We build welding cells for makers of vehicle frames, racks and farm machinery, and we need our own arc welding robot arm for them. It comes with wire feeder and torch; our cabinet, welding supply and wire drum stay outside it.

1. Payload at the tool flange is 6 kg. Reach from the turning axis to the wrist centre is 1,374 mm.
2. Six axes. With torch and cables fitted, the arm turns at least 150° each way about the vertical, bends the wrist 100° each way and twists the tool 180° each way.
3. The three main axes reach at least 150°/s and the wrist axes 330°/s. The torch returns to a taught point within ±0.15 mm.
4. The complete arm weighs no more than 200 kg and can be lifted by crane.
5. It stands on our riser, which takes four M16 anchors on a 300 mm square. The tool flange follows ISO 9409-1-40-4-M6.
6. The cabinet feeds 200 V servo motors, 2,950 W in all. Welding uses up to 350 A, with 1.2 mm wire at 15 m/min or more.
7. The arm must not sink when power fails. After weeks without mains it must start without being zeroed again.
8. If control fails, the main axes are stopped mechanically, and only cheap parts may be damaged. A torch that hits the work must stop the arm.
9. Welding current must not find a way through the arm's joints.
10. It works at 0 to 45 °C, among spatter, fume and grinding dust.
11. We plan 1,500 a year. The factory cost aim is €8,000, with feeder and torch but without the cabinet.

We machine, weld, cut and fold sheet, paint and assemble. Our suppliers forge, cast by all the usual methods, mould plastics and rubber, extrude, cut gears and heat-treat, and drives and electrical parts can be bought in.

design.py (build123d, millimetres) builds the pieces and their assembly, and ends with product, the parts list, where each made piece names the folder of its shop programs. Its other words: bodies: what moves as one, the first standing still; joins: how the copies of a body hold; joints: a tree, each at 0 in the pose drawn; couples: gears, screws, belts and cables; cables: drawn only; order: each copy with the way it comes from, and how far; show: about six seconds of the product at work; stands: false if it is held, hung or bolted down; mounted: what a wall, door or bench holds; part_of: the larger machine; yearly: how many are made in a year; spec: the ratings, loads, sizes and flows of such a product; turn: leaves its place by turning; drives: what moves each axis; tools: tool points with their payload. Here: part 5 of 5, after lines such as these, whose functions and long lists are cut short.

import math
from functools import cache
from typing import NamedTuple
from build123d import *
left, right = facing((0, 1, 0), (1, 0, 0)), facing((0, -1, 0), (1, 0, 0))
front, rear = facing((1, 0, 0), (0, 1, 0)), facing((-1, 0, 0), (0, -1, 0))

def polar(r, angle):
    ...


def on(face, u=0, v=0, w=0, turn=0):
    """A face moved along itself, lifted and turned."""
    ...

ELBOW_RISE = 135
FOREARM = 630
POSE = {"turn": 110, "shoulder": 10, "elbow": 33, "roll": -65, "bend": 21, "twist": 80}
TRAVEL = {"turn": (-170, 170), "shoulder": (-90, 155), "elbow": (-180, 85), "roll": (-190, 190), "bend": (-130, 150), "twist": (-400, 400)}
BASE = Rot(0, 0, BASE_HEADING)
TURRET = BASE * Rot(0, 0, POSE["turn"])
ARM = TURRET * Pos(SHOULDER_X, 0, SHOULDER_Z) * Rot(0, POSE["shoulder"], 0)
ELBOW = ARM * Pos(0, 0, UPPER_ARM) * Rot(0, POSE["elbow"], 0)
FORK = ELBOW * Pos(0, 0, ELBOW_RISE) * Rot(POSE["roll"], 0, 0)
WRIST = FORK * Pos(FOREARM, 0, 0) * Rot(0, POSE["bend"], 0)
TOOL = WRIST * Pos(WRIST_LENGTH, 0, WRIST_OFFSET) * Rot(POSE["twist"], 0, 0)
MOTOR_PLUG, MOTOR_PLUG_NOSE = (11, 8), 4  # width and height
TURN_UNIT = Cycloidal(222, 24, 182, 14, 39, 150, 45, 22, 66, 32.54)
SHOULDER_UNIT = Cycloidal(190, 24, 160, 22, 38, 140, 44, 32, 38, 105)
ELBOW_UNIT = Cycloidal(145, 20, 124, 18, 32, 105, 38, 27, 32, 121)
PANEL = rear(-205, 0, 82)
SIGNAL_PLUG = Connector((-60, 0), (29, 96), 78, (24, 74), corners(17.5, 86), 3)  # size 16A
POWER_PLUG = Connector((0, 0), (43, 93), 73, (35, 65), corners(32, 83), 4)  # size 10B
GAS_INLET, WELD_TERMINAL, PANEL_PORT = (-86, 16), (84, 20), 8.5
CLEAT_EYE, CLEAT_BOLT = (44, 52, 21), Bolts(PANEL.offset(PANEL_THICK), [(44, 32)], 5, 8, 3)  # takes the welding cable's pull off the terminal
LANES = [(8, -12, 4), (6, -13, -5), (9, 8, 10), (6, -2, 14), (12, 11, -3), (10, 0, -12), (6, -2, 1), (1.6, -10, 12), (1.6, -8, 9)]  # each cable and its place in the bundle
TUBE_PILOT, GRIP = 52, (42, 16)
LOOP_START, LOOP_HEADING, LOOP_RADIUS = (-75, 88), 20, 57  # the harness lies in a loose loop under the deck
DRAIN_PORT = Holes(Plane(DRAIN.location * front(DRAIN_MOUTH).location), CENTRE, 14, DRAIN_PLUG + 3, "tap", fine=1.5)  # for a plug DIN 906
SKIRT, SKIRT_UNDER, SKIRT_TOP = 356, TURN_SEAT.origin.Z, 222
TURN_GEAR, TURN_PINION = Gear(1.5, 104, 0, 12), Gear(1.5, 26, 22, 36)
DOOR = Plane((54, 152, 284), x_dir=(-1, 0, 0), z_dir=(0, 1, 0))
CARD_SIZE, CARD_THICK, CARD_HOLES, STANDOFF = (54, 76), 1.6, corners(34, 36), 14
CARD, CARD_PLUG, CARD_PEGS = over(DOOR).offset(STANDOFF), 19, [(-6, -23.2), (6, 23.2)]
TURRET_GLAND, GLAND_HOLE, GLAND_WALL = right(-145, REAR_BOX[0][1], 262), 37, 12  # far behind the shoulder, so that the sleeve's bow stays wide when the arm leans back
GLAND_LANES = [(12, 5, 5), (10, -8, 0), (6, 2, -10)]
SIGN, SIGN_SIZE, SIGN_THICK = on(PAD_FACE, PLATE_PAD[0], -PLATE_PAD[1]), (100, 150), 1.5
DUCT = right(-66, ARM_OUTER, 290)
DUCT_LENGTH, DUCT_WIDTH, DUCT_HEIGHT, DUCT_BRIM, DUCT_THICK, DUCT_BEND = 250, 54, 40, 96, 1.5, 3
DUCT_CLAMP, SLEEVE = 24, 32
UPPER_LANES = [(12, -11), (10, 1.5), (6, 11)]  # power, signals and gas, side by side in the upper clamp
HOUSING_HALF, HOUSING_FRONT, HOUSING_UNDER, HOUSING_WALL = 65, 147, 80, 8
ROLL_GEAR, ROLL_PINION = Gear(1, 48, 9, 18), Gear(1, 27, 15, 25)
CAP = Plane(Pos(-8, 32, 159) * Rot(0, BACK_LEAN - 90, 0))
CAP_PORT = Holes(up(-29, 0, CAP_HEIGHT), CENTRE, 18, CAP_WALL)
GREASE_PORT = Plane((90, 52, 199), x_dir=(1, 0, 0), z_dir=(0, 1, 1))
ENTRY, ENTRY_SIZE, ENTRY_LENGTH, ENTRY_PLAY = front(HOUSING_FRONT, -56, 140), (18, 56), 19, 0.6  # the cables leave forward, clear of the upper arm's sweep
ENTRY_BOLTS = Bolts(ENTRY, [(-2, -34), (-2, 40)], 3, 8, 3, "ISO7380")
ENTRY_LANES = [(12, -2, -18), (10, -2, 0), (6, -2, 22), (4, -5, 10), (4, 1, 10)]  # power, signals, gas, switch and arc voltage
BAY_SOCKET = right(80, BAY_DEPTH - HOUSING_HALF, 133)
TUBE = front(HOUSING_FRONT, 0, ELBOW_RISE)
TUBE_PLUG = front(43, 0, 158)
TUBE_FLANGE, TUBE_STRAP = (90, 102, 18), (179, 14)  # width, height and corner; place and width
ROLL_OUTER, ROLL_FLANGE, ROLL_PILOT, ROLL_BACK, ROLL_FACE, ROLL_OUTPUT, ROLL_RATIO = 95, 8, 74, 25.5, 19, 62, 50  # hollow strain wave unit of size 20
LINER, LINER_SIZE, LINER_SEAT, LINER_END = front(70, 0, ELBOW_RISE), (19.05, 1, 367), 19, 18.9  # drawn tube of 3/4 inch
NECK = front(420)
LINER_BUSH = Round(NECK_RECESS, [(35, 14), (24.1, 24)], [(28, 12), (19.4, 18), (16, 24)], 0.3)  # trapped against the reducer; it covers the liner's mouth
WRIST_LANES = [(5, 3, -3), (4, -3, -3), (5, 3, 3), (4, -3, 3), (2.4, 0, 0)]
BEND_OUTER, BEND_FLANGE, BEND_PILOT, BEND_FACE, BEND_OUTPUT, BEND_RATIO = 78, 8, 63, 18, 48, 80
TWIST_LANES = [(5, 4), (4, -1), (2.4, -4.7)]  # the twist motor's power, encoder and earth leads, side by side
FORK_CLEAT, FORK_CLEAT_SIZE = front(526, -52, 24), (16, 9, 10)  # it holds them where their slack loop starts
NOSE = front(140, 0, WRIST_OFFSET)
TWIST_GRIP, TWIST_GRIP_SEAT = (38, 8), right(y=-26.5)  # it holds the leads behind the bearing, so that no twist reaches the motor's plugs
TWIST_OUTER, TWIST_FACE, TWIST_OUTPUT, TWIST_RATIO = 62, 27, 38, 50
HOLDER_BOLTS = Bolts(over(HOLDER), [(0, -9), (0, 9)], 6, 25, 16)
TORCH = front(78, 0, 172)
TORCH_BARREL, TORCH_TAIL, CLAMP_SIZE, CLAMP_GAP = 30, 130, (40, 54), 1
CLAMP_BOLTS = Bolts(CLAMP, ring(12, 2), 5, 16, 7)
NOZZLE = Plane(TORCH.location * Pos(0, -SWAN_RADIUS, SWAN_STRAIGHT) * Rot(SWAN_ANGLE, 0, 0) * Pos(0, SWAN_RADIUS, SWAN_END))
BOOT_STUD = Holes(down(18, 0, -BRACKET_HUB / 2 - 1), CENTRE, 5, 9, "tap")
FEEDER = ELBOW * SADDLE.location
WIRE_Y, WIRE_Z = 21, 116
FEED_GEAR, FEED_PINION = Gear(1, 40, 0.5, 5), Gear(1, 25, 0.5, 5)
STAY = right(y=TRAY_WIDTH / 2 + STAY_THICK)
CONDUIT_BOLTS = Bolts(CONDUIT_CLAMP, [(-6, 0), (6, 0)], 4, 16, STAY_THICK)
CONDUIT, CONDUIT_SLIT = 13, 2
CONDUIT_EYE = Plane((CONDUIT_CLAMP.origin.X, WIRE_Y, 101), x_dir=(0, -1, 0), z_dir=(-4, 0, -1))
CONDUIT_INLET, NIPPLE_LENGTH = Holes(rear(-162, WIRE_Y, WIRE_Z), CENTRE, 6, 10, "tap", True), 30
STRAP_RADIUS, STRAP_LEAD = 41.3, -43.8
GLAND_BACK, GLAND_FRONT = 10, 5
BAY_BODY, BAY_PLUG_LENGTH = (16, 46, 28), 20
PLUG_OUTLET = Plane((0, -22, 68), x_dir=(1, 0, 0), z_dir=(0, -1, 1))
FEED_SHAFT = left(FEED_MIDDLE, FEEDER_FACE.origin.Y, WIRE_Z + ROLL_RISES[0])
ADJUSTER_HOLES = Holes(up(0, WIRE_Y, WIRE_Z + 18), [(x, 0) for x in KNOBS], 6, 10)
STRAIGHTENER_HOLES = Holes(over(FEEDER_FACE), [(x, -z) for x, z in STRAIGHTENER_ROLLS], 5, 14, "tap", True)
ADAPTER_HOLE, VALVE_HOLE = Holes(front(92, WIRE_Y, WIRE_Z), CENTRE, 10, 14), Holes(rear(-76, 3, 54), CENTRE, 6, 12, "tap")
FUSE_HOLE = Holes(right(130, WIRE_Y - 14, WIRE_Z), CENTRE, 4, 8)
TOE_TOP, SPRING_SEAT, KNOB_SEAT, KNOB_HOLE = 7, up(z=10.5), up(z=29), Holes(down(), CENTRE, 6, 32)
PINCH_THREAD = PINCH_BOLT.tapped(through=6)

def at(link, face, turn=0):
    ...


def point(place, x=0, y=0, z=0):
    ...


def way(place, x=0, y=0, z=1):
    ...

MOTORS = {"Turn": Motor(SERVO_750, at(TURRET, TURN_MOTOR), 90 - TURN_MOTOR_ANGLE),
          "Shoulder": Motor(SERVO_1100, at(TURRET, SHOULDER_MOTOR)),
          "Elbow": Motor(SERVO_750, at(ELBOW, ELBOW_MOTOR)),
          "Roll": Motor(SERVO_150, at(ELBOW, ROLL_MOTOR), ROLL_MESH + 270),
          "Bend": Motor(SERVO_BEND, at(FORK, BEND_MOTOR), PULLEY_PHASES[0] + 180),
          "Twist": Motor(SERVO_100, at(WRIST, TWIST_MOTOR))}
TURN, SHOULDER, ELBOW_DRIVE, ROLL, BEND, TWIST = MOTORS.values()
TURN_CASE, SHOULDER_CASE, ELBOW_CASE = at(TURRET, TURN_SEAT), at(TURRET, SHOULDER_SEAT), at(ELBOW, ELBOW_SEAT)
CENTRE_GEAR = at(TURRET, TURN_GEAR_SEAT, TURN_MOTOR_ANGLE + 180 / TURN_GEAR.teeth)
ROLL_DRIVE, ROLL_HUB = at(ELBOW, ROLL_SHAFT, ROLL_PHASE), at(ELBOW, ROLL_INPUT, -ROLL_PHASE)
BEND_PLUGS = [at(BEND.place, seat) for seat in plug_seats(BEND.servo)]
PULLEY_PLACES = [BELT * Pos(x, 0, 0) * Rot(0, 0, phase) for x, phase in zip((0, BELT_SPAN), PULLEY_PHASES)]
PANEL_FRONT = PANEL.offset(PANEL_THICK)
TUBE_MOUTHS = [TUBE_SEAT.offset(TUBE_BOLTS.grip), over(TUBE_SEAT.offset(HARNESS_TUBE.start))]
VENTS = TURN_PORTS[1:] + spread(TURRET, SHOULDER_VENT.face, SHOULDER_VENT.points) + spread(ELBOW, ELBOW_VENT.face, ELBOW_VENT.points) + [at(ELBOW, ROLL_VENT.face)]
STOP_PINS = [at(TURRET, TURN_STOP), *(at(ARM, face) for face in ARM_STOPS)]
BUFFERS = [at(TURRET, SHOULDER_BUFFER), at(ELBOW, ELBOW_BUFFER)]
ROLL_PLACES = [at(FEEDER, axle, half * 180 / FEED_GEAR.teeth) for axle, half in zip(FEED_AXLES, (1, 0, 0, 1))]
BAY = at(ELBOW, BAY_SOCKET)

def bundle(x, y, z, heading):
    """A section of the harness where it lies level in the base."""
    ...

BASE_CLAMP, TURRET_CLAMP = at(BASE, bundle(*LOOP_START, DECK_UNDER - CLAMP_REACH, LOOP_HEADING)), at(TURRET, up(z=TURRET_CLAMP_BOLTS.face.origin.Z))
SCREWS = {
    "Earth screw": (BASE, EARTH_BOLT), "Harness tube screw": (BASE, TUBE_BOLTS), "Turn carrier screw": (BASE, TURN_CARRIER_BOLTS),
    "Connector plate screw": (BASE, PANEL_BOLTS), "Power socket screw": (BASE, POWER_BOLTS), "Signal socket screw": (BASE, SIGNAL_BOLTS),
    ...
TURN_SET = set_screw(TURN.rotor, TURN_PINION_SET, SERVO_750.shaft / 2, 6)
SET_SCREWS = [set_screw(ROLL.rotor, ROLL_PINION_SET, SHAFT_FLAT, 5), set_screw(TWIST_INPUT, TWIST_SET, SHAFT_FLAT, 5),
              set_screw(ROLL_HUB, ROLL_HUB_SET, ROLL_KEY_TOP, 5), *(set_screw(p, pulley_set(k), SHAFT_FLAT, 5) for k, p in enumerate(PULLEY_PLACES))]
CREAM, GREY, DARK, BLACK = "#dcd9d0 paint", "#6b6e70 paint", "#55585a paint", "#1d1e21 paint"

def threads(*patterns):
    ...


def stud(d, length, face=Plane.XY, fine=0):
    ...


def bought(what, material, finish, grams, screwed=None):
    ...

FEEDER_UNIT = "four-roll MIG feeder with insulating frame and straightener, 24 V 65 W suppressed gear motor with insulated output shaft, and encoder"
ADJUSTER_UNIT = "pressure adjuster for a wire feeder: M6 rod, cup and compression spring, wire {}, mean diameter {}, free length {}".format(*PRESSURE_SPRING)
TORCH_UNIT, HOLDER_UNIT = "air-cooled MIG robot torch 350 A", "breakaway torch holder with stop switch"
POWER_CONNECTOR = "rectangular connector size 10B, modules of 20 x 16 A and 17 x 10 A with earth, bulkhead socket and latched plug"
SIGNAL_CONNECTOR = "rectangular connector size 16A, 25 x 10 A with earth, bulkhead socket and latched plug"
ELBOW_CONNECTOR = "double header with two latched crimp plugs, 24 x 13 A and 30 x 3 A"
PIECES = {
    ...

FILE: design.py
    **{f"Elbow {part}": bought(ELBOW_CONNECTOR, "PA6 V0", "white plastic", grams) for part, grams in (("socket", 25), ("power plug", 15), ("signal plug", 12))},
    "Power socket": bought(POWER_CONNECTOR, "aluminium", "#8d8d88 paint", 210), "Power plug": bought(POWER_CONNECTOR, "aluminium", "#8d8d88 paint", 290),
    "Signal socket": bought(SIGNAL_CONNECTOR, "aluminium", "#8d8d88 paint", 140), "Signal plug": bought(SIGNAL_CONNECTOR, "aluminium", "#8d8d88 paint", 190),
    "Gas inlet": bought("bulkhead hose fitting M8, barbs for bores of 9 and 4", "brass", "brass", 18, stud(8, 13)),
    "Welding terminal": bought("insulated terminal post 400 A with two cable lugs", "copper", "copper", 140, stud(8, 13)), "Bulkhead nut": {"bought": "ISO4032 M8"},
    "Switch plug": bought("keyed 3-pole plug and socket in a spatter boot, M5 stud", "PA6", "#2e2c33 plastic", 45, stud(5, 7, BOOT_STUD.face)),
    "Conduit clamp": bought("slit clamp for a conduit of 13, on a foot tapped M4", "aluminium", "aluminium", 42, threads(CONDUIT_BOLTS.tapped(), PINCH_THREAD)),
    "Conduit nipple": bought("swivel end fitting M6, crimped on a wire conduit of 13", "steel", "grey steel", 12, stud(CONDUIT_INLET.d, CONDUIT_INLET.depth)),
    "Breakaway holder": bought(HOLDER_UNIT, "aluminium", "#3c3a3c paint", 330, threads(HOLDER_BOLTS.tapped(), CLAMP_BOLTS.tapped())),
    "Holder bellows": bought(HOLDER_UNIT, "rubber CR", "black rubber", 20),
    "Torch body": bought(TORCH_UNIT, "brass", "#4a474b plastic", 300), "Torch sleeve": bought(TORCH_UNIT, "PA6", "#2e2c30 plastic", 160),
    "Torch neck": bought(TORCH_UNIT, "copper", "black plastic", 220), "Contact tip": bought(TORCH_UNIT, "copper", "copper", 50),
    "Gas nozzle": bought(TORCH_UNIT, "copper", "copper", 90),
    "Feeder frame": bought(FEEDER_UNIT, "PBT-GF30 V0", "#34353a plastic", 980, threads(ADJUSTER_HOLES, STRAIGHTENER_HOLES, ADAPTER_HOLE, VALVE_HOLE, CONDUIT_INLET)),
    "Feeder motor": bought(FEEDER_UNIT, "steel", BLACK, 1700),
    "Feed pinion": bought(FEEDER_UNIT, "steel", "grey steel", 32), **{f"{kind} roll": bought(FEEDER_UNIT, "steel", "bright steel", 135) for kind in ("Drive", "Pressure")},
    **{f"{end} pressure lever": bought(FEEDER_UNIT, "PBT-GF30 V0", "#77736f plastic", 18) for end in ("Front", "Rear")},
    "Sense fuse": bought("fuse holder on an M4 stud, with a fuse 5 x 20, 1 A 250 V, breaking 1500 A", "PA6 V0", "black plastic", 8, stud(FUSE_HOLE.d, 6)),
    "Wire guide": bought(FEEDER_UNIT, "brass", "brass", 45), "Torch adapter": bought("torch power adapter 350 A with cable lug, gas nipple and control pins", "brass", "brass", 260, stud(10, 12, ADAPTER_HOLE.face) + threads(FUSE_HOLE)),
    "Pressure adjuster": bought(ADJUSTER_UNIT, "steel", "zinc steel", 13, stud(6, 8) + stud(6, 28, KNOB_SEAT.offset(22))),
    "Spring cup": bought(ADJUSTER_UNIT, "brass", "brass", 17), "Pressure spring": bought(ADJUSTER_UNIT, "spring steel", "bright steel", 3),
    "Pressure knob": bought("fluted knob 21, tapped M6", "PA6", "black plastic", 8, threads(KNOB_HOLE)),
    "Straightener roll": bought("track roller 21 on an M5 stud", "steel", "grey steel", 35, stud(5, 10)),
    "Gas valve": bought("shielding gas solenoid valve 24 V 5 W with junction box", "steel", "zinc steel", 140, stud(6, 10, VALVE_HOLE.face))}

COUNTS = {**{name: len(b.points) for name, (link, b) in SCREWS.items()}, "Standoff": 4, "Straightener roll": 3, "Grease nipple": 3, "Vent plug": 4,
          "Shoulder washer": 6, "Elbow washer": 6, "Bend washer": 6, "Insulating bush": 4, "Bracket washer": 4, "Conical washer": 4, "Stop pin": 4, "Stop sleeve": 4,
          **dict.fromkeys(["Bulkhead nut", "Lifting eye", "Eye shim", "Stay nut", "Fork dowel", "Flange dowel", "Side cover", "Pressure adjuster", "Pressure knob",
                           "Spring cup", "Pressure spring", "Stop buffer", "Tube bush", "Harness clamp", "Cable grip", "Roll key", "Holder dowel", "Drive roll", "Pressure roll",
                           "Turn reducer bearing", "Shoulder reducer bearing", "Elbow reducer bearing"], 2)}


def each(*names):
    """All copies of these pieces; a name with its number stands for that copy."""
    return [copy for name in names for copy in ([f"{name}-{k + 1}" for k in range(COUNTS.get(name, 1))] if name in PIECES else [name])]


def still(axis):
    return [f"{axis} motor {part}" for part in ("stator", "brake", "encoder")]


def cycloidal(axis):
    return [f"{axis} reducer {part}" for part in ("case", "bearing", "seal", "carrier")]


def strain_wave(axis):
    return [f"{axis} reducer {part}" for part in ("housing", "output", "input")]


def rings(name):
    return f"{name} bearing inner ring", f"{name} bearing outer ring"


FEEDER_PARTS, TORCH_PARTS = ([name for name, piece in PIECES.items() if piece.get("bought") == unit] for unit in (FEEDER_UNIT, TORCH_UNIT))

# ---------------------------------------------------------------- motion

BODIES = {
    "base": each("Base"),
    "turret": each("Turret", "Grease nipple-3", "Vent plug-1", "Vent plug-2", "Turn reducer case", "Turn reducer bearing", "Turn O-ring", "Turn case screw", "Centre bearing outer ring", "Turn seal", *still("Turn"),
                   "Turn reducer seal", "Shoulder reducer seal", "Stop pin-1", "Stop sleeve-1", "Harness clamp-2", "Cable grip-2", "Turret clamp screw", "Cover seal",
                   "Turn motor screw", "Stop buffer-1", "Turret cover", "Turret cover screw", "Lifting eye", "Eye shim", "Battery door", "Door screw", "Standoff", "Standoff screw",
                   "Battery card", "Cell holder", "Lithium cell", "Supercapacitor", "Card screw", "Harness gland-1", "Turret gland screw", "Shoulder reducer case", "Shoulder reducer bearing", "Shoulder O-ring",
                   "Shoulder case screw", "Shoulder seal", *still("Shoulder"), "Shoulder motor screw"),
    "upper arm": each("Upper arm", "Shoulder reducer carrier", "Shoulder output screw", "Elbow reducer carrier", "Elbow output screw", "Stop pin-2", "Stop pin-3", "Stop pin-4",
                      "Stop sleeve-2", "Stop sleeve-3", "Stop sleeve-4", "Grease nipple-1", "Grease nipple-2", "Harness cover", "Harness cover screw", "Sleeve clamp", "Cable clamp",
                      "Shoulder washer", "Elbow washer", "Shoulder face O-ring", "Elbow face O-ring", "Warning plate", "Warning plate screw"),
    "forearm": each("Elbow housing", "Elbow reducer case", "Elbow reducer bearing", "Elbow O-ring", "Elbow case screw", "Elbow seal", *still("Elbow"), "Elbow motor screw",
                    "Elbow reducer seal", "Stop buffer-2", "Elbow socket", "Elbow socket screw", "Elbow power plug", "Elbow signal plug", "Elbow cover", "Elbow cover screw",
                    "Flat gland", "Elbow gland screw", "Lead strap", "Grease plug", "Vent plug-3", "Motor cap", "Motor cap screw", "Cap grommet", *still("Roll"), "Roll motor screw",
                    "Roll bearing outer ring", "Cable liner", "Liner grommet", "Forearm tube", "Forearm screw", "Tube plug", "Roll reducer housing", "Roll case screw",
                    "Roll seal", "Vent plug-4", "Hub plug", "Forearm dowel", "Conduit nipple", "Conduit pinch screw",
                    "Feeder bracket", "Feeder bracket screw", "Feeder insulator", "Insulator screw", "Feeder screw", "Conduit stay", "Stay screw", "Stay nut",
                    "Feeder frame", "Feeder motor", "Front pressure lever", "Rear pressure lever", "Wire guide", "Spring cup", "Pressure spring", "Sense fuse",
                    "Pressure adjuster", "Pressure knob", "Straightener roll", "Torch adapter", "Gas valve", "Conduit clamp", "Conduit clamp screw"),
    "fork": each("Fork", "Roll reducer output", "Fork neck", "Neck screw", "Liner bush", "Fork dowel", "Fork screw", "Side cover", "Left cover screw", "Right cover screw",
                 "Bend motor plate", "Motor plate screw", *still("Bend"), "Bend motor screw", "Bend belt", "Bend reducer housing", "Bend case screw", "Trunnion",
                 "Trunnion screw", "Trunnion grommet", "Bend bearing inner ring", "Neck dowel", "Wrist grip", "Fork cleat", "Fork cleat screw", "Bend power plug", "Bend encoder plug"),
    "wrist": each("Wrist body", "Bend reducer output", "Bend output screw", "Bend bearing outer ring", "Wrist cover", "Wrist cover screw", "Wrist nose", "Nose screw",
                  *still("Twist"), "Twist motor screw", "Twist reducer housing", "Twist case screw", "Twist seal", "Bend washer", "Nose plug", "Twist grip"),
    "flange": each("Tool flange", "Twist reducer output", "Flange screw", "Flange dowel", "Insulating disc", "Insulating bush", "Torch bracket", "Bracket screw", "Switch plug",
                   "Breakaway holder", "Holder bellows", "Holder screw", "Torch clamp", "Clamp screw", "Clamp cap", "Clamp cap screw", *TORCH_PARTS,
                   "Holder dowel", "Clamp dowel", "Torch dowel", "Bracket washer", "Conical washer"),
    "centre gear": each("Turn reducer input", "Centre gear", "Centre gear screw", "Centre bearing inner ring"),
    "turn rotor": each("Turn motor rotor", "Turn pinion", "Pinion set screw"),
    "shoulder rotor": each("Shoulder motor rotor", "Shoulder reducer input", "Shoulder input screw", "Sealing washer-1"),
    "elbow rotor": each("Elbow motor rotor", "Elbow reducer input", "Elbow input screw", "Sealing washer-2"),
    "roll shaft": each("Roll reducer input", "Roll hub", "Roll hub screw", "Roll shaft", "Roll gear", "Roll bearing inner ring", "Roll key", "Set screw-3"),
    "roll rotor": each("Roll motor rotor", "Roll pinion", "Set screw-1"),
    "bend input": each("Bend reducer input", "Driven pulley", "Set screw-5"),
    "bend rotor": each("Bend motor rotor", "Motor pulley", "Set screw-4"),
    "twist rotor": each("Twist motor rotor", "Twist reducer input", "Set screw-2"),
    "feed": each("Feed pinion"), **{roll.lower(): [roll] for roll in each("Drive roll", "Pressure roll")}}


def axis_joint(name, parent, child, place, axis):
    return {"name": name, "type": "hinge", "on": parent, "moves": child, "at": point(place), "axis": way(place, *axis), "range": [end - POSE[name] for end in TRAVEL[name]]}


def spindle(name, parent, place):
    return {"name": name, "type": "hinge", "on": parent, "moves": name, "at": point(place), "axis": way(place)}


def reduction(follower, axis, ratio, output):
    return {"follows": follower, "drive": axis.lower(), "ratio": ratio, "between": each(f"{axis} reducer input", f"{axis} reducer {output}"), "unit": True}


def drive(axis, rated, peak, speed):
    return {"joint": axis.lower(), "by": each(f"{axis} motor stator", f"{axis} motor rotor"), "rated": rated, "peak": peak, "speed": speed, "brake": True}


# ---------------------------------------------------------------- order of assembly

def first(*names):
    return {"put": each(*names)}


def put(place, travel, *names):
    """Comes in along the place's z axis; a negative travel, from below."""
    return {"put": each(*names), "from": way(place, z=math.copysign(1, travel)), "travel": abs(travel)}


def fasten(name):
    link, b = SCREWS[name]
    return put(at(link, b.face), b.length + 30, name)


def sidle(name, lift):
    """Screws that come in from the side before they go down their holes."""
    link, b = SCREWS[name]
    place = at(link, b.face)
    return [{"put": [copy], "path": [way(place, z=lift), way(place, *(Vector(p).normalized() * 80))]} for copy, p in zip(each(name), b.points)]


def group(name, *steps):
    return {"group": name, "steps": list(steps)}


def motor(axis):
    return *still(axis), f"{axis} motor rotor"


def with_o_rings(axis, place):
    return group(f"{axis} reducer", first(*cycloidal(axis)), put(place, -40, f"{axis} O-ring"), put(place, 20, f"{axis} face O-ring"))


def stop_pin(k):
    place = STOP_PINS[k - 1]
    return [group(f"stop {k}", first(f"Stop pin-{k}"), put(place, 40, f"Stop sleeve-{k}")), put(place, 70, f"@stop {k}")]


def harness_clamp(k, place):
    return group(f"clamp {k}", first(f"Harness clamp-{k}"), put(place, 30, f"Cable grip-{k}"))


def coaxial_drive(axis, case, k):
    """Seal, reducer and motor of the shoulder or the elbow."""
    place = MOTORS[axis].place
    return [put(place, -120, f"{axis} seal"), with_o_rings(axis, case), put(case, 120, f"@{axis} reducer"), fasten(f"{axis} case screw"),
            group(f"{axis} motor", first(*motor(axis)), put(place, 80, f"{axis} reducer input"), put(place, 120, f"Sealing washer-{k}"), put(place, 120, f"{axis} input screw")),
            put(place, -260, f"@{axis} motor"), put(place, -200, f"{axis} motor screw"), put(place, -200, f"Vent plug-{k + 1}")]


FOREARM_AXIS, WRIST_AXIS, BEND_AXIS = at(ELBOW, TUBE), at(WRIST, NOSE), at(FORK, left())
ORDER = [
    first("Base"), group("harness tube", first("Harness tube"), put(BASE, 140, "Tube O-ring"), put(BASE, -20, "Tube bush-1"), put(BASE, 20, "Tube bush-2")),
    put(BASE, -160, "@harness tube"), fasten("Harness tube screw"), put(BASE, -30, "Earth lug"), fasten("Earth screw"),
    harness_clamp(1, BASE_CLAMP), put(BASE, -110, "@clamp 1"), fasten("Base clamp screw"), put(BASE, 60, "Stop blade"), put(at(BASE, DRAIN_PORT.face), 30, "Drain plug"),
    group("turret", first("Turret"), put(TURRET, -120, "Turn seal"),
          group("turn input", first("Turn reducer input"), put(TURRET, 60, "Centre gear"), fasten("Centre gear screw"), put(TURRET, 30, *rings("Centre"))),  # pressed flush with the input's end
          group("turn reducer", first(*cycloidal("Turn")), put(TURRET, 80, "Turn O-ring"), put(TURRET, -20, "Turn face O-ring"), put(TURRET, 60, "@turn input")),
          put(TURRET, -120, "@turn reducer"), fasten("Turn case screw"), *stop_pin(1), put(BUFFERS[0], 40, "Stop buffer-1")),
    put(TURRET, 200, "@turret"), fasten("Turn carrier screw"),
    harness_clamp(2, TURRET_CLAMP), {"put": ["@clamp 2"], "path": [way(TURRET, 0, 45, 0), way(TURRET, -90, 0, 0), way(TURRET, z=160)]}, fasten("Turret clamp screw"),
    group("turn motor", first(*motor("Turn")), put(TURN.place, 50, "Turn pinion"), put(TURN_SET, 30, "Pinion set screw")),
    put(TURRET, 260, "@turn motor"), put(TURRET, 200, "Turn motor screw"), put(TURRET, 200, "Grease nipple-3", "Vent plug-1"),
    put(TURRET, 60, "Eye shim"), put(TURRET, 60, "Lifting eye"),
    *coaxial_drive("Shoulder", SHOULDER_CASE, 1),
    put(at(TURRET, TURRET_GLAND), 40, "Harness gland-1"), fasten("Turret gland screw"),
    group("upper arm", first("Upper arm"), *stop_pin(2), *stop_pin(3), *stop_pin(4), put(at(ARM, SIGN), 20, "Warning plate"), fasten("Warning plate screw")),
    put(SHOULDER_CASE, 150, "@upper arm"), put(SHOULDER_CASE, 50, "Shoulder washer"), fasten("Shoulder output screw"),
    group("elbow", first("Elbow housing"), put(BUFFERS[1], 40, "Stop buffer-2"), *coaxial_drive("Elbow", ELBOW_CASE, 2),
          put(FOREARM_AXIS, 120, "Cable liner"),
          {"put": each("Liner grommet"), "path": [way(ELBOW, -40, 0, 0), way(ELBOW, 0, 30, 20), way(ELBOW, -140, 0, 0)]},
          group("roll shaft", first("Roll shaft"), put(at(ROLL_DRIVE, front()), 10, "Roll key"), put(FOREARM_AXIS, -60, "Roll gear"), put(FOREARM_AXIS, -30, *rings("Roll"))),
          put(FOREARM_AXIS, 400, "@roll shaft"), put(FOREARM_AXIS, 360, "Roll seal"),
          group("forearm tube", first("Forearm tube"), put(FOREARM_AXIS, -20, "Forearm dowel")), put(FOREARM_AXIS, 330, "@forearm tube"), fasten("Forearm screw"),
          group("roll drive", first(*strain_wave("Roll")), put(FOREARM_AXIS, -40, "Roll hub"), fasten("Roll hub screw")),
          put(FOREARM_AXIS, 120, "@roll drive"), fasten("Roll case screw"), put(SET_SCREWS[2], 60, "Set screw-3"), put(SET_SCREWS[2], 30, "Hub plug"),
          group("roll motor", first(*motor("Roll")), put(ROLL.place, 40, "Roll pinion"), put(SET_SCREWS[0], 30, "Set screw-1")),
          put(ROLL.place, -200, "@roll motor"), put(ROLL.place, -170, "Roll motor screw"),
          put(VENTS[3], 30, "Vent plug-4"), put(at(ELBOW, GREASE_PORT), 30, "Grease plug"), put(at(FOREARM_AXIS, TUBE_PLUG), 30, "Tube plug")),
    put(ELBOW_CASE, -150, "@elbow"), put(ELBOW_CASE, 50, "Elbow washer"), fasten("Elbow output screw"), put(ELBOW_CASE, 50, "Grease nipple-1", "Grease nipple-2"),
    group("neck", first("Fork neck"), put(FOREARM_AXIS, -30, "Neck dowel"), put(FOREARM_AXIS, -40, "Liner bush"), put(FOREARM_AXIS, 30, "Fork dowel")),
    put(FOREARM_AXIS, 50, "@neck"), fasten("Neck screw"),
    group("fork", first("Fork"),
          group("wrist", first("Wrist body"),
                group("nose", first("Wrist nose"), put(WRIST_AXIS, 80, *strain_wave("Twist")), fasten("Twist case screw"), put(WRIST_AXIS, -50, *motor("Twist")),
                      put(WRIST_AXIS, -120, "Twist motor screw"), put(SET_SCREWS[1], 50, "Set screw-2"), put(SET_SCREWS[1], 30, "Nose plug"),
                      put(WRIST_AXIS, 30, "Twist seal"), group("tool flange", first("Tool flange"), put(WRIST_AXIS, 30, "Flange dowel-1")), put(WRIST_AXIS, 40, "@tool flange"), fasten("Flange screw")),
                put(WRIST_AXIS, 130, "@nose"), put(WRIST_AXIS, 90, "Nose screw")),
          put(FOREARM_AXIS, 150, "@wrist"), put(BEND_AXIS, 60, *strain_wave("Bend")), fasten("Bend case screw"), put(BEND_AXIS, -120, "Bend washer"), put(BEND_AXIS, -120, "Bend output screw"),
          # The twist motor's leads are plugged in through the wrist's window; their tails come out of the bearing's seat, and the slit grip closes round them
          put(BEND_AXIS, -60, "Twist grip"),
          group("trunnion", first("Trunnion"), put(BEND_AXIS, 30, *rings("Bend"))), put(BEND_AXIS, -50, "@trunnion"), fasten("Trunnion screw"), put(BEND_AXIS, -50, "Trunnion grommet"),
          group("bend motor", first(*motor("Bend")), put(BEND_AXIS, 40, "Bend motor plate"), put(BEND_AXIS, -120, "Bend motor screw")),
          put(BEND_AXIS, 140, "@bend motor"), put(BEND_AXIS, 40, "Motor pulley", "Driven pulley"),
          put(SET_SCREWS[3], 20, "Set screw-4"), put(SET_SCREWS[4], 20, "Set screw-5"),
          {"put": each("Bend belt"), "in_place": "wound"}, fasten("Motor plate screw"),  # it is hung on the motor's pulley and slid on to the plain one
          put(BEND_PLUGS[0], 40, "Bend power plug")),
    # The fork leaves the bench with five tails out of its mouth. It is held 60 off the neck while a wire draws them, in one sock, back through the empty liner;
    # the slit grip is closed round them in that gap and thumbed home. At the elbow their contacts latch into the socket outside the hatch
    put(FOREARM_AXIS, 30, "Wrist grip"), put(FOREARM_AXIS, 60, "@fork"), *sidle("Fork screw", 46),
    put(BEND_AXIS, -40, "Bend encoder plug", "Fork cleat"), fasten("Fork cleat screw"), put(BAY, 50, "Elbow socket"), fasten("Elbow socket screw"),
    {"put": each("Elbow power plug", "Elbow signal plug"), "path": [way(BAY, 10, 0, 0), way(BAY, z=40)]}, put(BAY, 40, "Flat gland"), fasten("Elbow gland screw"),
    put(BAY, 30, "Elbow cover"), fasten("Elbow cover screw"),
    put(at(ELBOW, CAP), 90, "Motor cap"), fasten("Motor cap screw"), put(at(ELBOW, CAP), 30, "Cap grommet"), put(WRIST, 30, "Wrist cover"), fasten("Wrist cover screw"),
    put(BEND_AXIS, 40, "Side cover-1"), fasten("Left cover screw"), put(BEND_AXIS, -40, "Side cover-2"), fasten("Right cover screw"),
    put(at(ARM, DUCT), 60, "Sleeve clamp", "Cable clamp"), put(at(ARM, DUCT), 60, "Harness cover"), fasten("Harness cover screw"),
    group("battery door", first("Battery door"), put(at(TURRET, DOOR), -30, "Standoff"), fasten("Standoff screw"),           group("battery card", first("Battery card"), put(at(TURRET, CARD), 20, "Cell holder", "Supercapacitor")),
          put(at(TURRET, CARD), 30, "@battery card"), fasten("Card screw"), put(at(TURRET, CARD), 30, "Lithium cell")),
    put(at(TURRET, DOOR), 70, "@battery door"), fasten("Door screw"),
    group("turret cover", first("Turret cover"), put(TURRET * Rot(0, -45, 0), -60, "Cover seal")), put(TURRET, 160, "@turret cover"), fasten("Turret cover screw"),
    group("panel", first("Connector plate"), put(at(BASE, PANEL), 40, "Gas inlet", "Welding terminal", "Power socket", "Signal socket"), put(at(BASE, PANEL), -30, "Bulkhead nut"),
          fasten("Power socket screw"), fasten("Signal socket screw")),
    put(at(BASE, PANEL), 40, "@panel"), fasten("Connector plate screw"), put(at(BASE, PANEL), 60, "Power plug", "Signal plug", "Cable cleat"), fasten("Cleat screw"),
    group("feeder mount", first("Feeder bracket"), put(FEEDER, 50, "Feeder insulator"), fasten("Insulator screw")),
    put(FEEDER, 40, "@feeder mount"), fasten("Feeder bracket screw"),
    put(FEEDER, 60, *FEEDER_PARTS), *sidle("Feeder screw", 18), put(FEEDER, 30, "Pressure adjuster"),
    put(FEEDER, 60, "Spring cup"), put(FEEDER, 60, "Pressure spring"), put(FEEDER, 30, "Pressure knob"),
    put(at(FEEDER, left()), 60, "Straightener roll"), put(at(FEEDER, front()), 40, "Torch adapter"), put(at(FEEDER, rear()), 120, "Gas valve"),
    put(at(FEEDER, FUSE_HOLE.face), 30, "Sense fuse"), {"put": each("Lead strap"), "in_place": "tied"},
    put(at(FEEDER, STAY), -30, "Conduit stay"), fasten("Stay screw"), {"put": each("Stay nut"), "path": [way(at(FEEDER, STAY), z=11), way(FEEDER, x=-70)]},
    put(at(FEEDER, STAY), 30, "Conduit clamp"), fasten("Conduit clamp screw"), put(at(FEEDER, CONDUIT_INLET.face), 20, "Conduit nipple"), fasten("Conduit pinch screw"),
    put(WRIST_AXIS, 30, "Insulating disc"),
    group("bracket", first("Torch bracket"), put(WRIST_AXIS, -30, "Flange dowel-2"), put(WRIST_AXIS, 40, "Insulating bush", "Holder dowel-1")),
    put(WRIST_AXIS, 40, "@bracket"), put(WRIST_AXIS, 40, "Bracket washer"), put(WRIST_AXIS, 40, "Conical washer"), fasten("Bracket screw"),
    put(TOOL, -30, "Switch plug"), group("holder", first("Breakaway holder", "Holder bellows"), put(WRIST_AXIS, -30, "Holder dowel-2")),
    put(WRIST_AXIS, 60, "@holder"), fasten("Holder screw"),
    group("torch clamp", first("Torch clamp"), put(TOOL, -30, "Clamp dowel", "Torch dowel")), put(TOOL, 40, "@torch clamp"), fasten("Clamp screw"),
    put(TOOL, 60, *TORCH_PARTS), put(TOOL, 40, "Clamp cap"), fasten("Clamp cap screw")]


# ---------------------------------------------------------------- cables

def via(body, place, *rows):
    """Points of a cable on one body: x, y, z, and its heading where that is set."""
    return [[body, point(place, *row[:3]), way(place, *Vector(row[3:]).normalized()) if row[3:] else None] for row in rows]


def cable(d, finish, *runs):
    stops = [stop for run in runs for stop in run]
    for before, stop, after in zip(stops, stops[1:], stops[2:]):
        a, b = Vector(stop[1]) - Vector(before[1]), Vector(after[1]) - Vector(stop[1])
        stop[2] = stop[2] or [round(v, 4) for v in (a / a.length ** 2 + b / b.length ** 2).normalized()]
    return {"d": d, "finish": finish, "through": stops}


def through_grip(body, clamp, x, y):
    return via(body, clamp, (x, y, -GRIP[1] / 2, 0, 0, 1), (x, y, GRIP[1] / 2, 0, 0, 1))


LOOP_LEVEL = TUBE_MOUTHS[0].origin.Z - 2 - LOOP_RADIUS
LOOP = ([bundle(*(Vector(LOOP_RADIUS, LOOP_RADIUS, LOOP_LEVEL) + polar(LOOP_RADIUS, a)), a - 90) for a in range(90, -91, -45)]
        + [Plane(Pos(LOOP_RADIUS, 0, LOOP_LEVEL + LOOP_RADIUS) * Rot(0, a, 0) * Pos(-LOOP_RADIUS, 0, 0)) for a in (-45, 0)])
LOOP_TWIST = (0.22, 0.077)  # the first section's share of the twist, and what each further one adds


def riser(lane, finish, start, *onward):
    """From the connector plate round the loop and up the tube. It lies untwisted at turn 0, and 575 mm are free between its clamps: 300 degrees a metre at most."""
    d, x, y = LANES[lane]
    loop = [via("base", at(BASE, section, (LOOP_TWIST[0] + k * LOOP_TWIST[1]) * POSE["turn"]), (x, y, 0, 0, 0, 1)) for k, section in enumerate(LOOP)]
    return cable(d, finish, via("base", BASE, *start), through_grip("base", BASE_CLAMP, x, y), *loop, through_grip("turret", TURRET_CLAMP, x, y), *onward)


def pin(y, z=66):
    return [(PANEL.origin.X + 8, y, z, 1, 0, 0)]


def turret_gland(lane):
    d, u, v = GLAND_LANES[lane]
    return via("turret", at(TURRET, TURRET_GLAND), (u, v, -GLAND_BACK, 0, 0, 1), (u, v, GLAND_FRONT, 0, 0, 1))


def elbow_gland(lane):
    """In through the flat gland, as far as the backs of the plugs."""
    d, u, v = ENTRY_LANES[lane]
    plugs = BAY_SOCKET.origin.X + BAY_BODY[0] / 2 + BAY_PLUG_LENGTH - HOUSING_FRONT
    return via("forearm", at(ELBOW, ENTRY), (u, v, ENTRY_BOLTS.grip, 0, 0, -1), (u, v, plugs, 0, 0, -1))


def elbow_socket(y, z):
    return via("forearm", ELBOW, (BAY_SOCKET.origin.X - BAY_BODY[0] / 2, y, z, -1, 0, 0))


def elbow_loop(lane, finish, *onward):
    """From the upper clamp to the flat gland, with slack for the elbow's whole range."""
    (d, u), z = UPPER_LANES[lane], ENTRY.origin.Z + ENTRY_LANES[lane][2]
    return cable(d, finish, via("upper arm", at(ARM, DUCT), (-u, DUCT_LENGTH / 2 - DUCT_CLAMP, DUCT_HEIGHT / 2, 0, 1, 0), (-u, DUCT_LENGTH / 2, DUCT_HEIGHT / 2, 0, 1, 0)),
                 via("forearm", ELBOW, (80 - u, -215, 44 + u, 6, 0, 7), (205, -115, z - 8, 0, 6, 1)), elbow_gland(lane), *onward)


def bight(x, y, z, radius, sense):
    """Half a turn about y, by the front (1) or the back (-1): downward, or upward if the radius is negative."""
    return (x, y, z + radius, sense, 0, 0), (x + sense * abs(radius), y, z, 0, 0, -radius), (x, y, z - radius, -sense, 0, 0)


ROLL_LOOP, ROLL_LOOP_RADIUS = Vector(-31, -31, 138), 19  # in the elbow housing's hump
BEND_LOOP, BEND_LOOP_RADII = Vector(539, -60, -6), (29, 23, 14)  # under the right cover: round the bend axis, back, and into the trunnion


def liner(lane):
    """It is fast at the socket and in the wrist grip. Loop and liner leave 635 mm free between them: 300 degrees a metre at most."""
    (d, y, z), grip = WRIST_LANES[lane], LINER_BUSH.inside[-1][1]
    return (via("forearm", ELBOW, *bight(*ROLL_LOOP + (0, y, 0), ROLL_LOOP_RADIUS - z, -1), (LINER.origin.X - 2, y, ELBOW_RISE + z, 1, 0, 0))
            + via("fork", at(FORK, NECK), (y, z, grip - 6, 0, 0, 1), (y, z, grip + 1, 0, 0, 1)))


def trunnion(lane, *over_motor):
    """It is fast in the fork's cleat and in the twist grip, and lies untwisted at bend 10. The loop leaves 470 mm free: 300 degrees a metre at most."""
    (d, u), (outer, back, inner), half = TWIST_LANES[lane], BEND_LOOP_RADII, FORK_CLEAT_SIZE[2] / 2
    x, y, z = BEND_LOOP - (0, u, 0)
    return (via("fork", FORK, *over_motor) + via("fork", at(FORK, FORK_CLEAT), (-u, 0, -half, 0, 0, 1), (-u, 0, half, 0, 0, 1))
            + via("fork", FORK, *bight(FOREARM, y, 0, outer, 1), *bight(x, y, z, -back, -1), (FOREARM - inner, y, 0, 1, 0, 0), (FOREARM + u, BEND_LOOP.Y + inner, 0, 0, 1, 0))
            + via("wrist", at(WRIST, TWIST_GRIP_SEAT), (u, 0, 1.5, 0, 0, -1), (u, 0, -TWIST_GRIP[1], 0, 0, -1)))


POWER, SIGNAL, SHEATH, WELD, RED, EARTH = "black rubber", "#4a4d52 plastic", "#37353a plastic", "#4d4944 plastic", "#c8323c plastic", "green and yellow plastic"
PLUG_MOUTHS = [(at(at(BASE, on(PANEL_FRONT, *c.place)), PLUG_OUTLET.offset(28)), -c.place[0], d) for c, d in ((SIGNAL_PLUG, 18), (POWER_PLUG, 24))]
TORCH_CABLE_START = via("forearm", FEEDER, (140, WIRE_Y, WIRE_Z, 1, 0, 0)) + via("forearm", TURRET, (702, 45, 1100, 6, 2, -7))
CABLES = [
    # base to the motors of axes 1 and 2, and to the sleeve
    riser(0, POWER, pin(10, 58), via("turret", TURRET, (-46, -5, 323), (-78, -10, 327, -1, 0, 0))),
    riser(1, SIGNAL, pin(56, 56), via("turret", TURRET, (-32, -8, 334), (-75, -8, 358, -2, 0, 1))),
    riser(2, POWER, pin(-10, 62), via("turret", TURRET, (20, 58, 363), (74, 101, 398), (91, 148, 450, 0, 2, 1))),
    riser(3, SIGNAL, pin(53, 64), via("turret", TURRET, (25, 71, 345), (86, 101, 397), (103, 165, 408), (100, 195, 427, 0, 1, 2))),
    riser(4, POWER, pin(4, 70), via("turret", TURRET, (1, 14, 328), (-30, 74, 346), (-96, 94, 315), (-149, 48, 280)), turret_gland(0)),
    riser(5, SIGNAL, pin(65, 64), via("turret", TURRET, (-22, 14, 342), (-58, 67, 378), (-108, 95, 341), (-161, 24, 292)), turret_gland(1)),
    riser(6, RED, [(PANEL.origin.X + 22, -GAS_INLET[0], PANEL.origin.Z + GAS_INLET[1], 1, 0, 0), (-151, 79, 78), (-125, 72, 53)],
          via("turret", TURRET, (-9, 27, 326), (-31, 73, 330), (-120, 80, 288), (-148, 31, 264)), turret_gland(2)),
    *[riser(lane, finish, pin(65 + 2 * side, 74), via("turret", TURRET, (-14, 32, 304 + side), (-12, 76, 290 + side), (0, 92, 250 + side), (44, 70, 240 + side), (72, 84, 272 + side)),
            via("turret", at(TURRET, CARD), (CARD_PLUG, -1.25 * side, CARD_THICK, 0, 0, -1))) for lane, side, finish in ((7, 1, RED), (8, -1, POWER))],
    cable(4, EARTH, via("base", BASE, *pin(-10, 77), (-150, -32, 78), (-117, -40, 92, 6, 0, 1))),
    # the sleeve, up the outside of the upper arm; its bow, 820 long, bends on 3.5 diameters or more over the shoulder's whole range
    cable(SLEEVE, POWER, via("turret", at(TURRET, TURRET_GLAND), (0, 0, GLAND_FRONT, 0, 0, 1)), via("turret", TURRET, (-128, -195, 236), (-46, -298, 216), (71, -318, 271), (126, -257, 377), (123, -187, 493)),
          via("upper arm", at(ARM, DUCT), (0, -DUCT_LENGTH / 2, DUCT_HEIGHT / 2, 0, 1, 0), (0, DUCT_LENGTH / 2 - DUCT_CLAMP, DUCT_HEIGHT / 2, 0, 1, 0))),
    elbow_loop(0, POWER), elbow_loop(1, SIGNAL),
    elbow_loop(2, POWER, via("forearm", ELBOW, (67, -52, 164), (36, -18, 151), (15, 30, 125), (-45, 35, 132)),
               via("forearm", at(at(ELBOW, CAP), CAP_PORT.face), (0, -4, -1, 1, 0, 8)), via("forearm", FEEDER, (-110, 15, -16), (-146, -2, -13), (-172, -9, 22), (-112, -9, 54, 1, 0, 0))),
    # elbow socket to the motors of axes 3 to 6 and to the feeder
    cable(8, POWER, elbow_socket(-41, 116), via("forearm", ELBOW, (25, -9, 119), (-2, 32, 80, 0, 0, -1), (-26, 44, 41), (-47, 61, 23), (-49, 102, 0, 0, 1, 0))),
    cable(6, SIGNAL, elbow_socket(-40, 141), via("forearm", ELBOW, (42, -16, 126), (32, 19, 110), (12, 33, 78, 0, 0, -1), (3, 65, 45), (-33, 118, 49), (-46, 145, 14, 0, 0, -1))),
    cable(5, POWER, elbow_socket(-40, 126), via("forearm", ELBOW, (38, -12, 118), (3, 9, 106), (-12, 28, 136, -1, 1, 4))),
    cable(4, SIGNAL, elbow_socket(-41, 150), via("forearm", ELBOW, (31, -19, 141), (4, 4, 128), (-13, 16, 128), (-36, 27, 136, -2, 1, 3))),
    # The wrist's five leads are torsion cable, rated 360 degrees a metre. The bend motor's power lead has a service loop, tucked under the motor
    cable(5, POWER, elbow_socket(-46, 131), liner(0), via("fork", FORK, (488, 14, -24, 1, 0, 0), (505, -3, -24, 0, -1, 0), (488, -20, -24, -1, 0, 0)),
          via("fork", BEND_PLUGS[0], (0, MOTOR_PLUG[0] / 2, MOTOR_PLUG[1] / 2, 0, -1, 0))),
    cable(4, SIGNAL, elbow_socket(-54, 144), liner(1), via("fork", FORK, (470, -27, -11), (484, -44, -26), (506, -57, -28), (512, -62, -18)),
          via("fork", BEND_PLUGS[1], (BEND.servo.plugs[1] / 2, 0, MOTOR_PLUG[1] / 2, -1, 0, 0))),
    cable(5, POWER, elbow_socket(-46, 125), liner(2), trunnion(0, (474, -8, 21), (490, -42, 24)), via("wrist", WRIST, (14, 3, 15), (28, 4, 38), (52, 3, 51), (73, 0, 44, 1, 0, -1))),
    cable(4, SIGNAL, elbow_socket(-54, 136), liner(3), trunnion(1, (479, -9, 16), (494, -39, 25)), via("wrist", WRIST, (5, -2, 10), (20, -1, 32), (41, -3, 42, 1, 0, 0))),
    cable(2.4, EARTH, elbow_socket(-50.5, 132), liner(4), trunnion(2, (482, -4, 19), (498, -37, 25)), via("wrist", WRIST, (-3, -6, 9), (17, -8, 33), (57, -7, 53), (96, -8, 41, 2, 0, -1))),
    cable(8, POWER, elbow_socket(-50, 116), via("forearm", ELBOW, (41, -36, 116), (15, 21, 100), (-31, 50, 131)),
          via("forearm", at(at(ELBOW, CAP), CAP_PORT.face), (0, 3, -1, 1, -1, 8)), via("forearm", FEEDER, (-135, 34, -18), (-156, 29, -6), (-161, 10, 35), (-102, 4, 54, 1, 0, 0))),
    cable(6, POWER, via("forearm", FEEDER, (-76, -13, 50, 1, 0, 0), (-24, -12, 36), (44, -12, 35), (94, -20, 70), (110, -6, 110), (108, 12.5, WIRE_Z, 0, 1, 0))),
    cable(6, POWER, via("forearm", FEEDER, (-88, -18, 54, 0, -1, 0), (-45, -48, 70, 3, 0, 1))),
    # Torch cable, welding cable, conduit and the three loops above hang free between their ends: their middle points ride on the nearest link
    cable(24, SHEATH, TORCH_CABLE_START, via("forearm", TURRET, (768, 90, 977), (774, 150, 799)),
          via("fork", TURRET, (790, 185, 698), (862, 190, 655)), via("wrist", TURRET, (938, 145, 688)), via("flange", TURRET, (978, 35, 755)),
          via("flange", at(TOOL, TORCH), (0, 0, -TORCH_TAIL, 0, 0, 1))),
    cable(33, SHEATH, TORCH_CABLE_START),  # its sleeve against kinks
    # the welding cable is 2.6 m long, and 2.3 m are needed at the far end of the turn; its slack lies in a bight on the floor
    cable(16, WELD, via("forearm", FEEDER, (137, 35, 73, 1, 0, -2)), via("forearm", TURRET, (540, 80, 826)),
          via("turret", TURRET, (526, 40, 430), (484, -110, 232)), via("base", TURRET, (362, -400, 95), (320, -545, 40), (235, -593, 12), (163, -518, 9), (194, -328, 12), (212, -20, 80), (212, 136, 124)),
          via("base", at(BASE, PANEL_FRONT), (-70, 54, 26), (*CLEAT_EYE, 1, 0, 0), (75, 51, 23, 1, 0, 0))),
    cable(16, WELD, via("base", at(BASE, PANEL_FRONT), (WELD_TERMINAL[0], -8, 25, 0, -1, 0), (146, -74, 50, 2, 0, 1), (220, -74, 94, 2, 0, 1))),
    # the breakaway switch's lead: to its plug and the torch's sleeve, all on the flange; out of the torch cable, by the strap, to the elbow. Then the arc voltage's lead
    cable(4, POWER, via("flange", TOOL, (75, 0, 99, 0, 0, -1), (83, 0, -10), (58, 0, -47, -1, 0, 0))),
    cable(4, POWER, via("flange", TOOL, (28, 16, -47, 0, 1, 0), (26, 41, -12), (12, 30, 89), (2, 38, 147), (0, 16, TORCH.origin.Z, 0, -1, 0))),
    cable(4, POWER, via("forearm", ELBOW, (196, 25, 324, 3, -1, -1), (283, -10, 269), (360, -60, 170)),
          via("forearm", at(ELBOW, TUBE.offset(TUBE_STRAP[0])), (STRAP_LEAD, 0, 9, 0, 0, -1), (STRAP_LEAD, 0, -9, 0, 0, -1)), elbow_gland(3)),
    cable(4, POWER, via("forearm", at(FEEDER, FUSE_HOLE.face), (0, 0, 30, 0, 0, 1)), via("forearm", ELBOW, (140, -45, 338), (191, -20, 321), (206, -30, 268), (194, -46, 212), (176, -54, 162)), elbow_gland(4)),
    # the welding wire, through straightener and rolls, and out of the contact tip
    cable(1.2, "copper", via("forearm", FEEDER, (*CONDUIT_INLET.face.offset(NIPPLE_LENGTH - 8).origin, 1, 0, 0), (140, WIRE_Y, WIRE_Z, 1, 0, 0))),
    cable(1.2, "copper", via("flange", at(TOOL, NOZZLE), (0, 0, 40, 0, 0, 1), (0, 0, 91, 0, 0, 1))),
    # The wire conduit is screwed to the feeder's inlet and pinched in the clamp. It is 3 m long and slides through the eye of the drum's mast, beyond which it is left off
    cable(CONDUIT, RED, via("forearm", at(FEEDER, CONDUIT_INLET.face), (0, 0, NIPPLE_LENGTH - 8, 0, 0, 1), (0, 0, NIPPLE_LENGTH, 0, 0, 1)),
          via("forearm", at(FEEDER, CONDUIT_EYE), (0, 0, -8, 0, 0, 1), (0, 0, 8, 0, 0, 1)), via("forearm", TURRET, (165, 21, 1399), (89, 21, 1340)),
          via("turret", TURRET, (0, 21, 1167), (-95, 21, 964)), via("base", TURRET, (-262, 21, 822), (-400, 21, 800), (-592, 21, 851), (-729, 21, 912, -2, 0, 1))),
    # the cables to the controller and the gas hose
    *[cable(d, "#4d4a42 plastic", via("base", mouth, (0, 0, 0, 0, 0, 1)), via("base", BASE, (-360, y - 10, d / 2, -2, -1, 0), (-440, y - 80, d / 2, -1, -1, 0))) for mouth, y, d in PLUG_MOUTHS],
    cable(14, RED, via("base", at(BASE, PANEL_FRONT), (*GAS_INLET, 30, 0, 0, 1), (-72, -20, 124), (14, -75, 270, 1, 0, 2)))]

product = {
    "name": "Six-axis arc welding robot arm, 6 kg, 1374 mm",
    "yearly": 1500,
    "pieces": PIECES,
    "bodies": BODIES,
    "joins": [[*each(a, b), how] for a, b, how in [
        # seals and dowels are drawn at their nominal size; they are sold oversize (DIN 3760, m6, p6)
        ("Turn seal", "Turret", "press"), ("Shoulder seal", "Turret", "press"), ("Elbow seal", "Elbow housing", "press"), ("Twist seal", "Wrist nose", "press"),
        ("Centre bearing inner ring", "Turn reducer input", "press"),
        ("Roll bearing inner ring", "Roll shaft", "press"), ("Roll gear", "Roll shaft", "press"), ("Bend bearing inner ring", "Trunnion", "press"),
        ("Stop pin-1", "Turret", "press"), ("Stop pin-2", "Upper arm", "press"), ("Stop pin-3", "Upper arm", "press"), ("Stop pin-4", "Upper arm", "press"),
        *((sleeve, pin, "press") for sleeve, pin in zip(each("Stop sleeve"), each("Stop pin"))), ("Cover seal", "Turret cover", "glue"),
        ("Roll seal", "Elbow housing", "press"), ("Forearm dowel", "Forearm tube", "press"), ("Twist grip", "Wrist body", "press"),
        ("Liner bush", "Fork neck", "press"), ("Cable liner", "Elbow housing", "glue"), ("Stop blade", "Base", "glue"),  # retaining compound
        ("Cell holder", "Battery card", "glue"), ("Supercapacitor", "Battery card", "glue"),  # soldered
        ("Lithium cell", "Cell holder", "press"),  # between its spring contacts
        ("Fork dowel-1", "Fork neck", "press"), ("Fork dowel-2", "Fork neck", "press"), ("Flange dowel-1", "Tool flange", "press"), ("Flange dowel-2", "Torch bracket", "press"),
        ("Neck dowel", "Fork neck", "press"), ("Holder dowel-1", "Torch bracket", "press"), ("Holder dowel-2", "Breakaway holder", "press"),
        ("Clamp dowel", "Torch clamp", "press"), ("Torch dowel", "Torch clamp", "press"), ("Lead strap", "Forearm tube", "tie"),
        ("Tube bush-1", "Harness tube", "press"), ("Tube bush-2", "Harness tube", "press"), ("Cable grip-1", "Harness clamp-1", "press"), ("Cable grip-2", "Harness clamp-2", "press"),
        ("Wrist grip", "Liner bush", "press"), ("Liner grommet", "Cable liner", "press"), ("Trunnion grommet", "Trunnion", "press"),
        ("Tube plug", "Forearm tube", "snap"), ("Cap grommet", "Motor cap", "snap"), ("Torch body", "Torch clamp", "clamp"), ("Torch body", "Clamp cap", "clamp")]],

    "joints": [  # pins and buffers stop axes 1 to 3 just past both ends of their ranges; the controller limits the wrist's axes
        axis_joint("turn", "base", "turret", TURRET * Pos(0, 0, SKIRT_UNDER), (0, 0, 1)),
        axis_joint("shoulder", "turret", "upper arm", ARM, (0, 1, 0)),
        axis_joint("elbow", "upper arm", "forearm", ELBOW, (0, 1, 0)),
        axis_joint("roll", "forearm", "fork", FORK * Pos(NECK.origin), (1, 0, 0)),
        axis_joint("bend", "fork", "wrist", WRIST, (0, 1, 0)),
        axis_joint("twist", "wrist", "flange", TOOL, (1, 0, 0)),
        spindle("centre gear", "turret", CENTRE_GEAR), spindle("turn rotor", "turret", TURN.place), spindle("shoulder rotor", "turret", SHOULDER.place),
        spindle("elbow rotor", "forearm", ELBOW_DRIVE.place), spindle("roll shaft", "forearm", ROLL_DRIVE), spindle("roll rotor", "forearm", ROLL.place),
        spindle("bend input", "fork", PULLEY_PLACES[1]), spindle("bend rotor", "fork", BEND.place), spindle("twist rotor", "wrist", TWIST.place),
        spindle("feed", "forearm", at(FEEDER, FEED_SHAFT)), *(spindle(roll.lower(), "forearm", place) for roll, place in zip(each("Drive roll", "Pressure roll"), ROLL_PLACES))],
    "couples": [
        reduction("centre gear", "Turn", -TURN_UNIT.ratio, "carrier"),
        {"follows": "turn rotor", "drive": "centre gear", "ratio": TURN_GEAR.teeth / TURN_PINION.teeth, "between": each("Turn pinion", "Centre gear")},
        reduction("shoulder rotor", "Shoulder", -SHOULDER_UNIT.ratio, "carrier"),
        reduction("elbow rotor", "Elbow", ELBOW_UNIT.ratio, "carrier"),
        reduction("roll shaft", "Roll", -ROLL_RATIO, "output"),
        {"follows": "roll rotor", "drive": "roll shaft", "ratio": -ROLL_GEAR.teeth / ROLL_PINION.teeth, "between": each("Roll pinion", "Roll gear")},
        reduction("bend input", "Bend", -BEND_RATIO, "output"),
        {"follows": "bend rotor", "drive": "bend input", "between": each("Motor pulley", "Driven pulley"), "belt": "Bend belt-1"},
        reduction("twist rotor", "Twist", -TWIST_RATIO, "output"),
        *({"follows": f"drive roll-{k}", "drive": "feed", "ratio": -FEED_PINION.teeth / FEED_GEAR.teeth, "between": each(f"Drive roll-{k}", "Feed pinion")} for k in (1, 2)),
        *({"follows": f"pressure roll-{k}", "drive": f"drive roll-{k}", "ratio": -1, "between": [f"Pressure roll-{k}", f"Drive roll-{k}"]} for k in (1, 2))],
    "drives": [drive("Turn", 245, 740, 170), drive("Shoulder", 412, 1029, 190), drive("Elbow", 167, 412, 190),
               drive("Roll", 25, 56, 370), drive("Bend", 22, 51, 375), drive("Twist", 11, 23, 600),
               {"joint": "feed", "by": each("Feeder motor", "Feed pinion"), "rated": 1.8, "peak": 4, "speed": 1530}],  # 20 m of wire a minute, at 140 N
    "tools": [{"on": "Tool flange-1", "at": point(TOOL), "payload_kg": 6}],
    # Rails, all from the controller's cabinet; motors, brakes and feeder by the wide plug at the base, the rest by the narrow one:
    #   200 V three-phase from one servo amplifier an axis, rated / peak: turn and elbow 4 / 12 A, shoulder 6 / 18 A (1.5 mm2), wrist motors 1.6 / 5 A (0.5 mm2);
    #     each amplifier trips on overload and each power cable has an earth core; the stop circuit opens the contactors ahead of the amplifiers and drops the brake rail
    #   24 V 2.6 A brake rail from the sequencer's relays: one pair in each motor's power cable
    #   5 V 0.7 A encoder rail and one serial pair an axis to the servo processor: the encoder cables
    #   3.6 V 0.12 mA from the battery card, to all six encoders by the encoder cables
    #   24 V 5 A from the feeder amplifier, 24 V 0.2 A for the gas valve, and the feeder's encoder: the feeder cable, to the valve's junction box and on to the motor
    #   24 V input of the safety card: from the breakaway switch by its plug, inside the torch cable's sheath, and by a lead of its own to the elbow's signal plug
    #   arc voltage to the welding supply: from the torch adapter through a 1 A fuse, by a second lead to the same plug
    #   welding current, 350 A at 36 V: terminal post, hanging cable, torch adapter, torch cable; it returns through the work.
    #     The feeder's frame, its levers and its motor's output shaft insulate: adapter, wire, rolls and pinion are live, but not the knobs, the motor or the valve
    # Shielding gas: inlet, hose in the harness, valve, hose, torch adapter, torch cable, nozzle
    "cables": CABLES,
    "order": ORDER,
    "show": [
        {"move": {"turn": -35, "shoulder": -20, "elbow": -22, "roll": 65, "bend": -75, "twist": -80}, "seconds": 1.3},
        {"move": {"turn": -22, "shoulder": 18, "elbow": -30, "roll": 50, "bend": 5, "twist": -60}, "seconds": 1},
        {"move": {"turn": 22, "shoulder": 18, "elbow": -30, "roll": 80, "bend": 5, "twist": -100, "feed": -1440}, "seconds": 2.2, "steady": True},
        {"move": {"turn": 35, "shoulder": -12, "elbow": -35, "roll": 65, "bend": 68, "twist": -80}, "seconds": 1.2},
        {"move": dict.fromkeys(POSE, 0), "seconds": 1.2}],
    "stands": False, "mounted": each("Base"), "part_of": "welding cell",
    "spec": {"grams": 170000,
             "volts": 200, "watts": 2950, "celsius": [0, 45],
             "flows": [{"of": "argon", "bar": 0.2, "in": point(at(TOOL, TORCH), z=3 - TORCH_TAIL), "out": point(at(TOOL, NOZZLE), 6, 0, 72), "bore": 2}]},
}
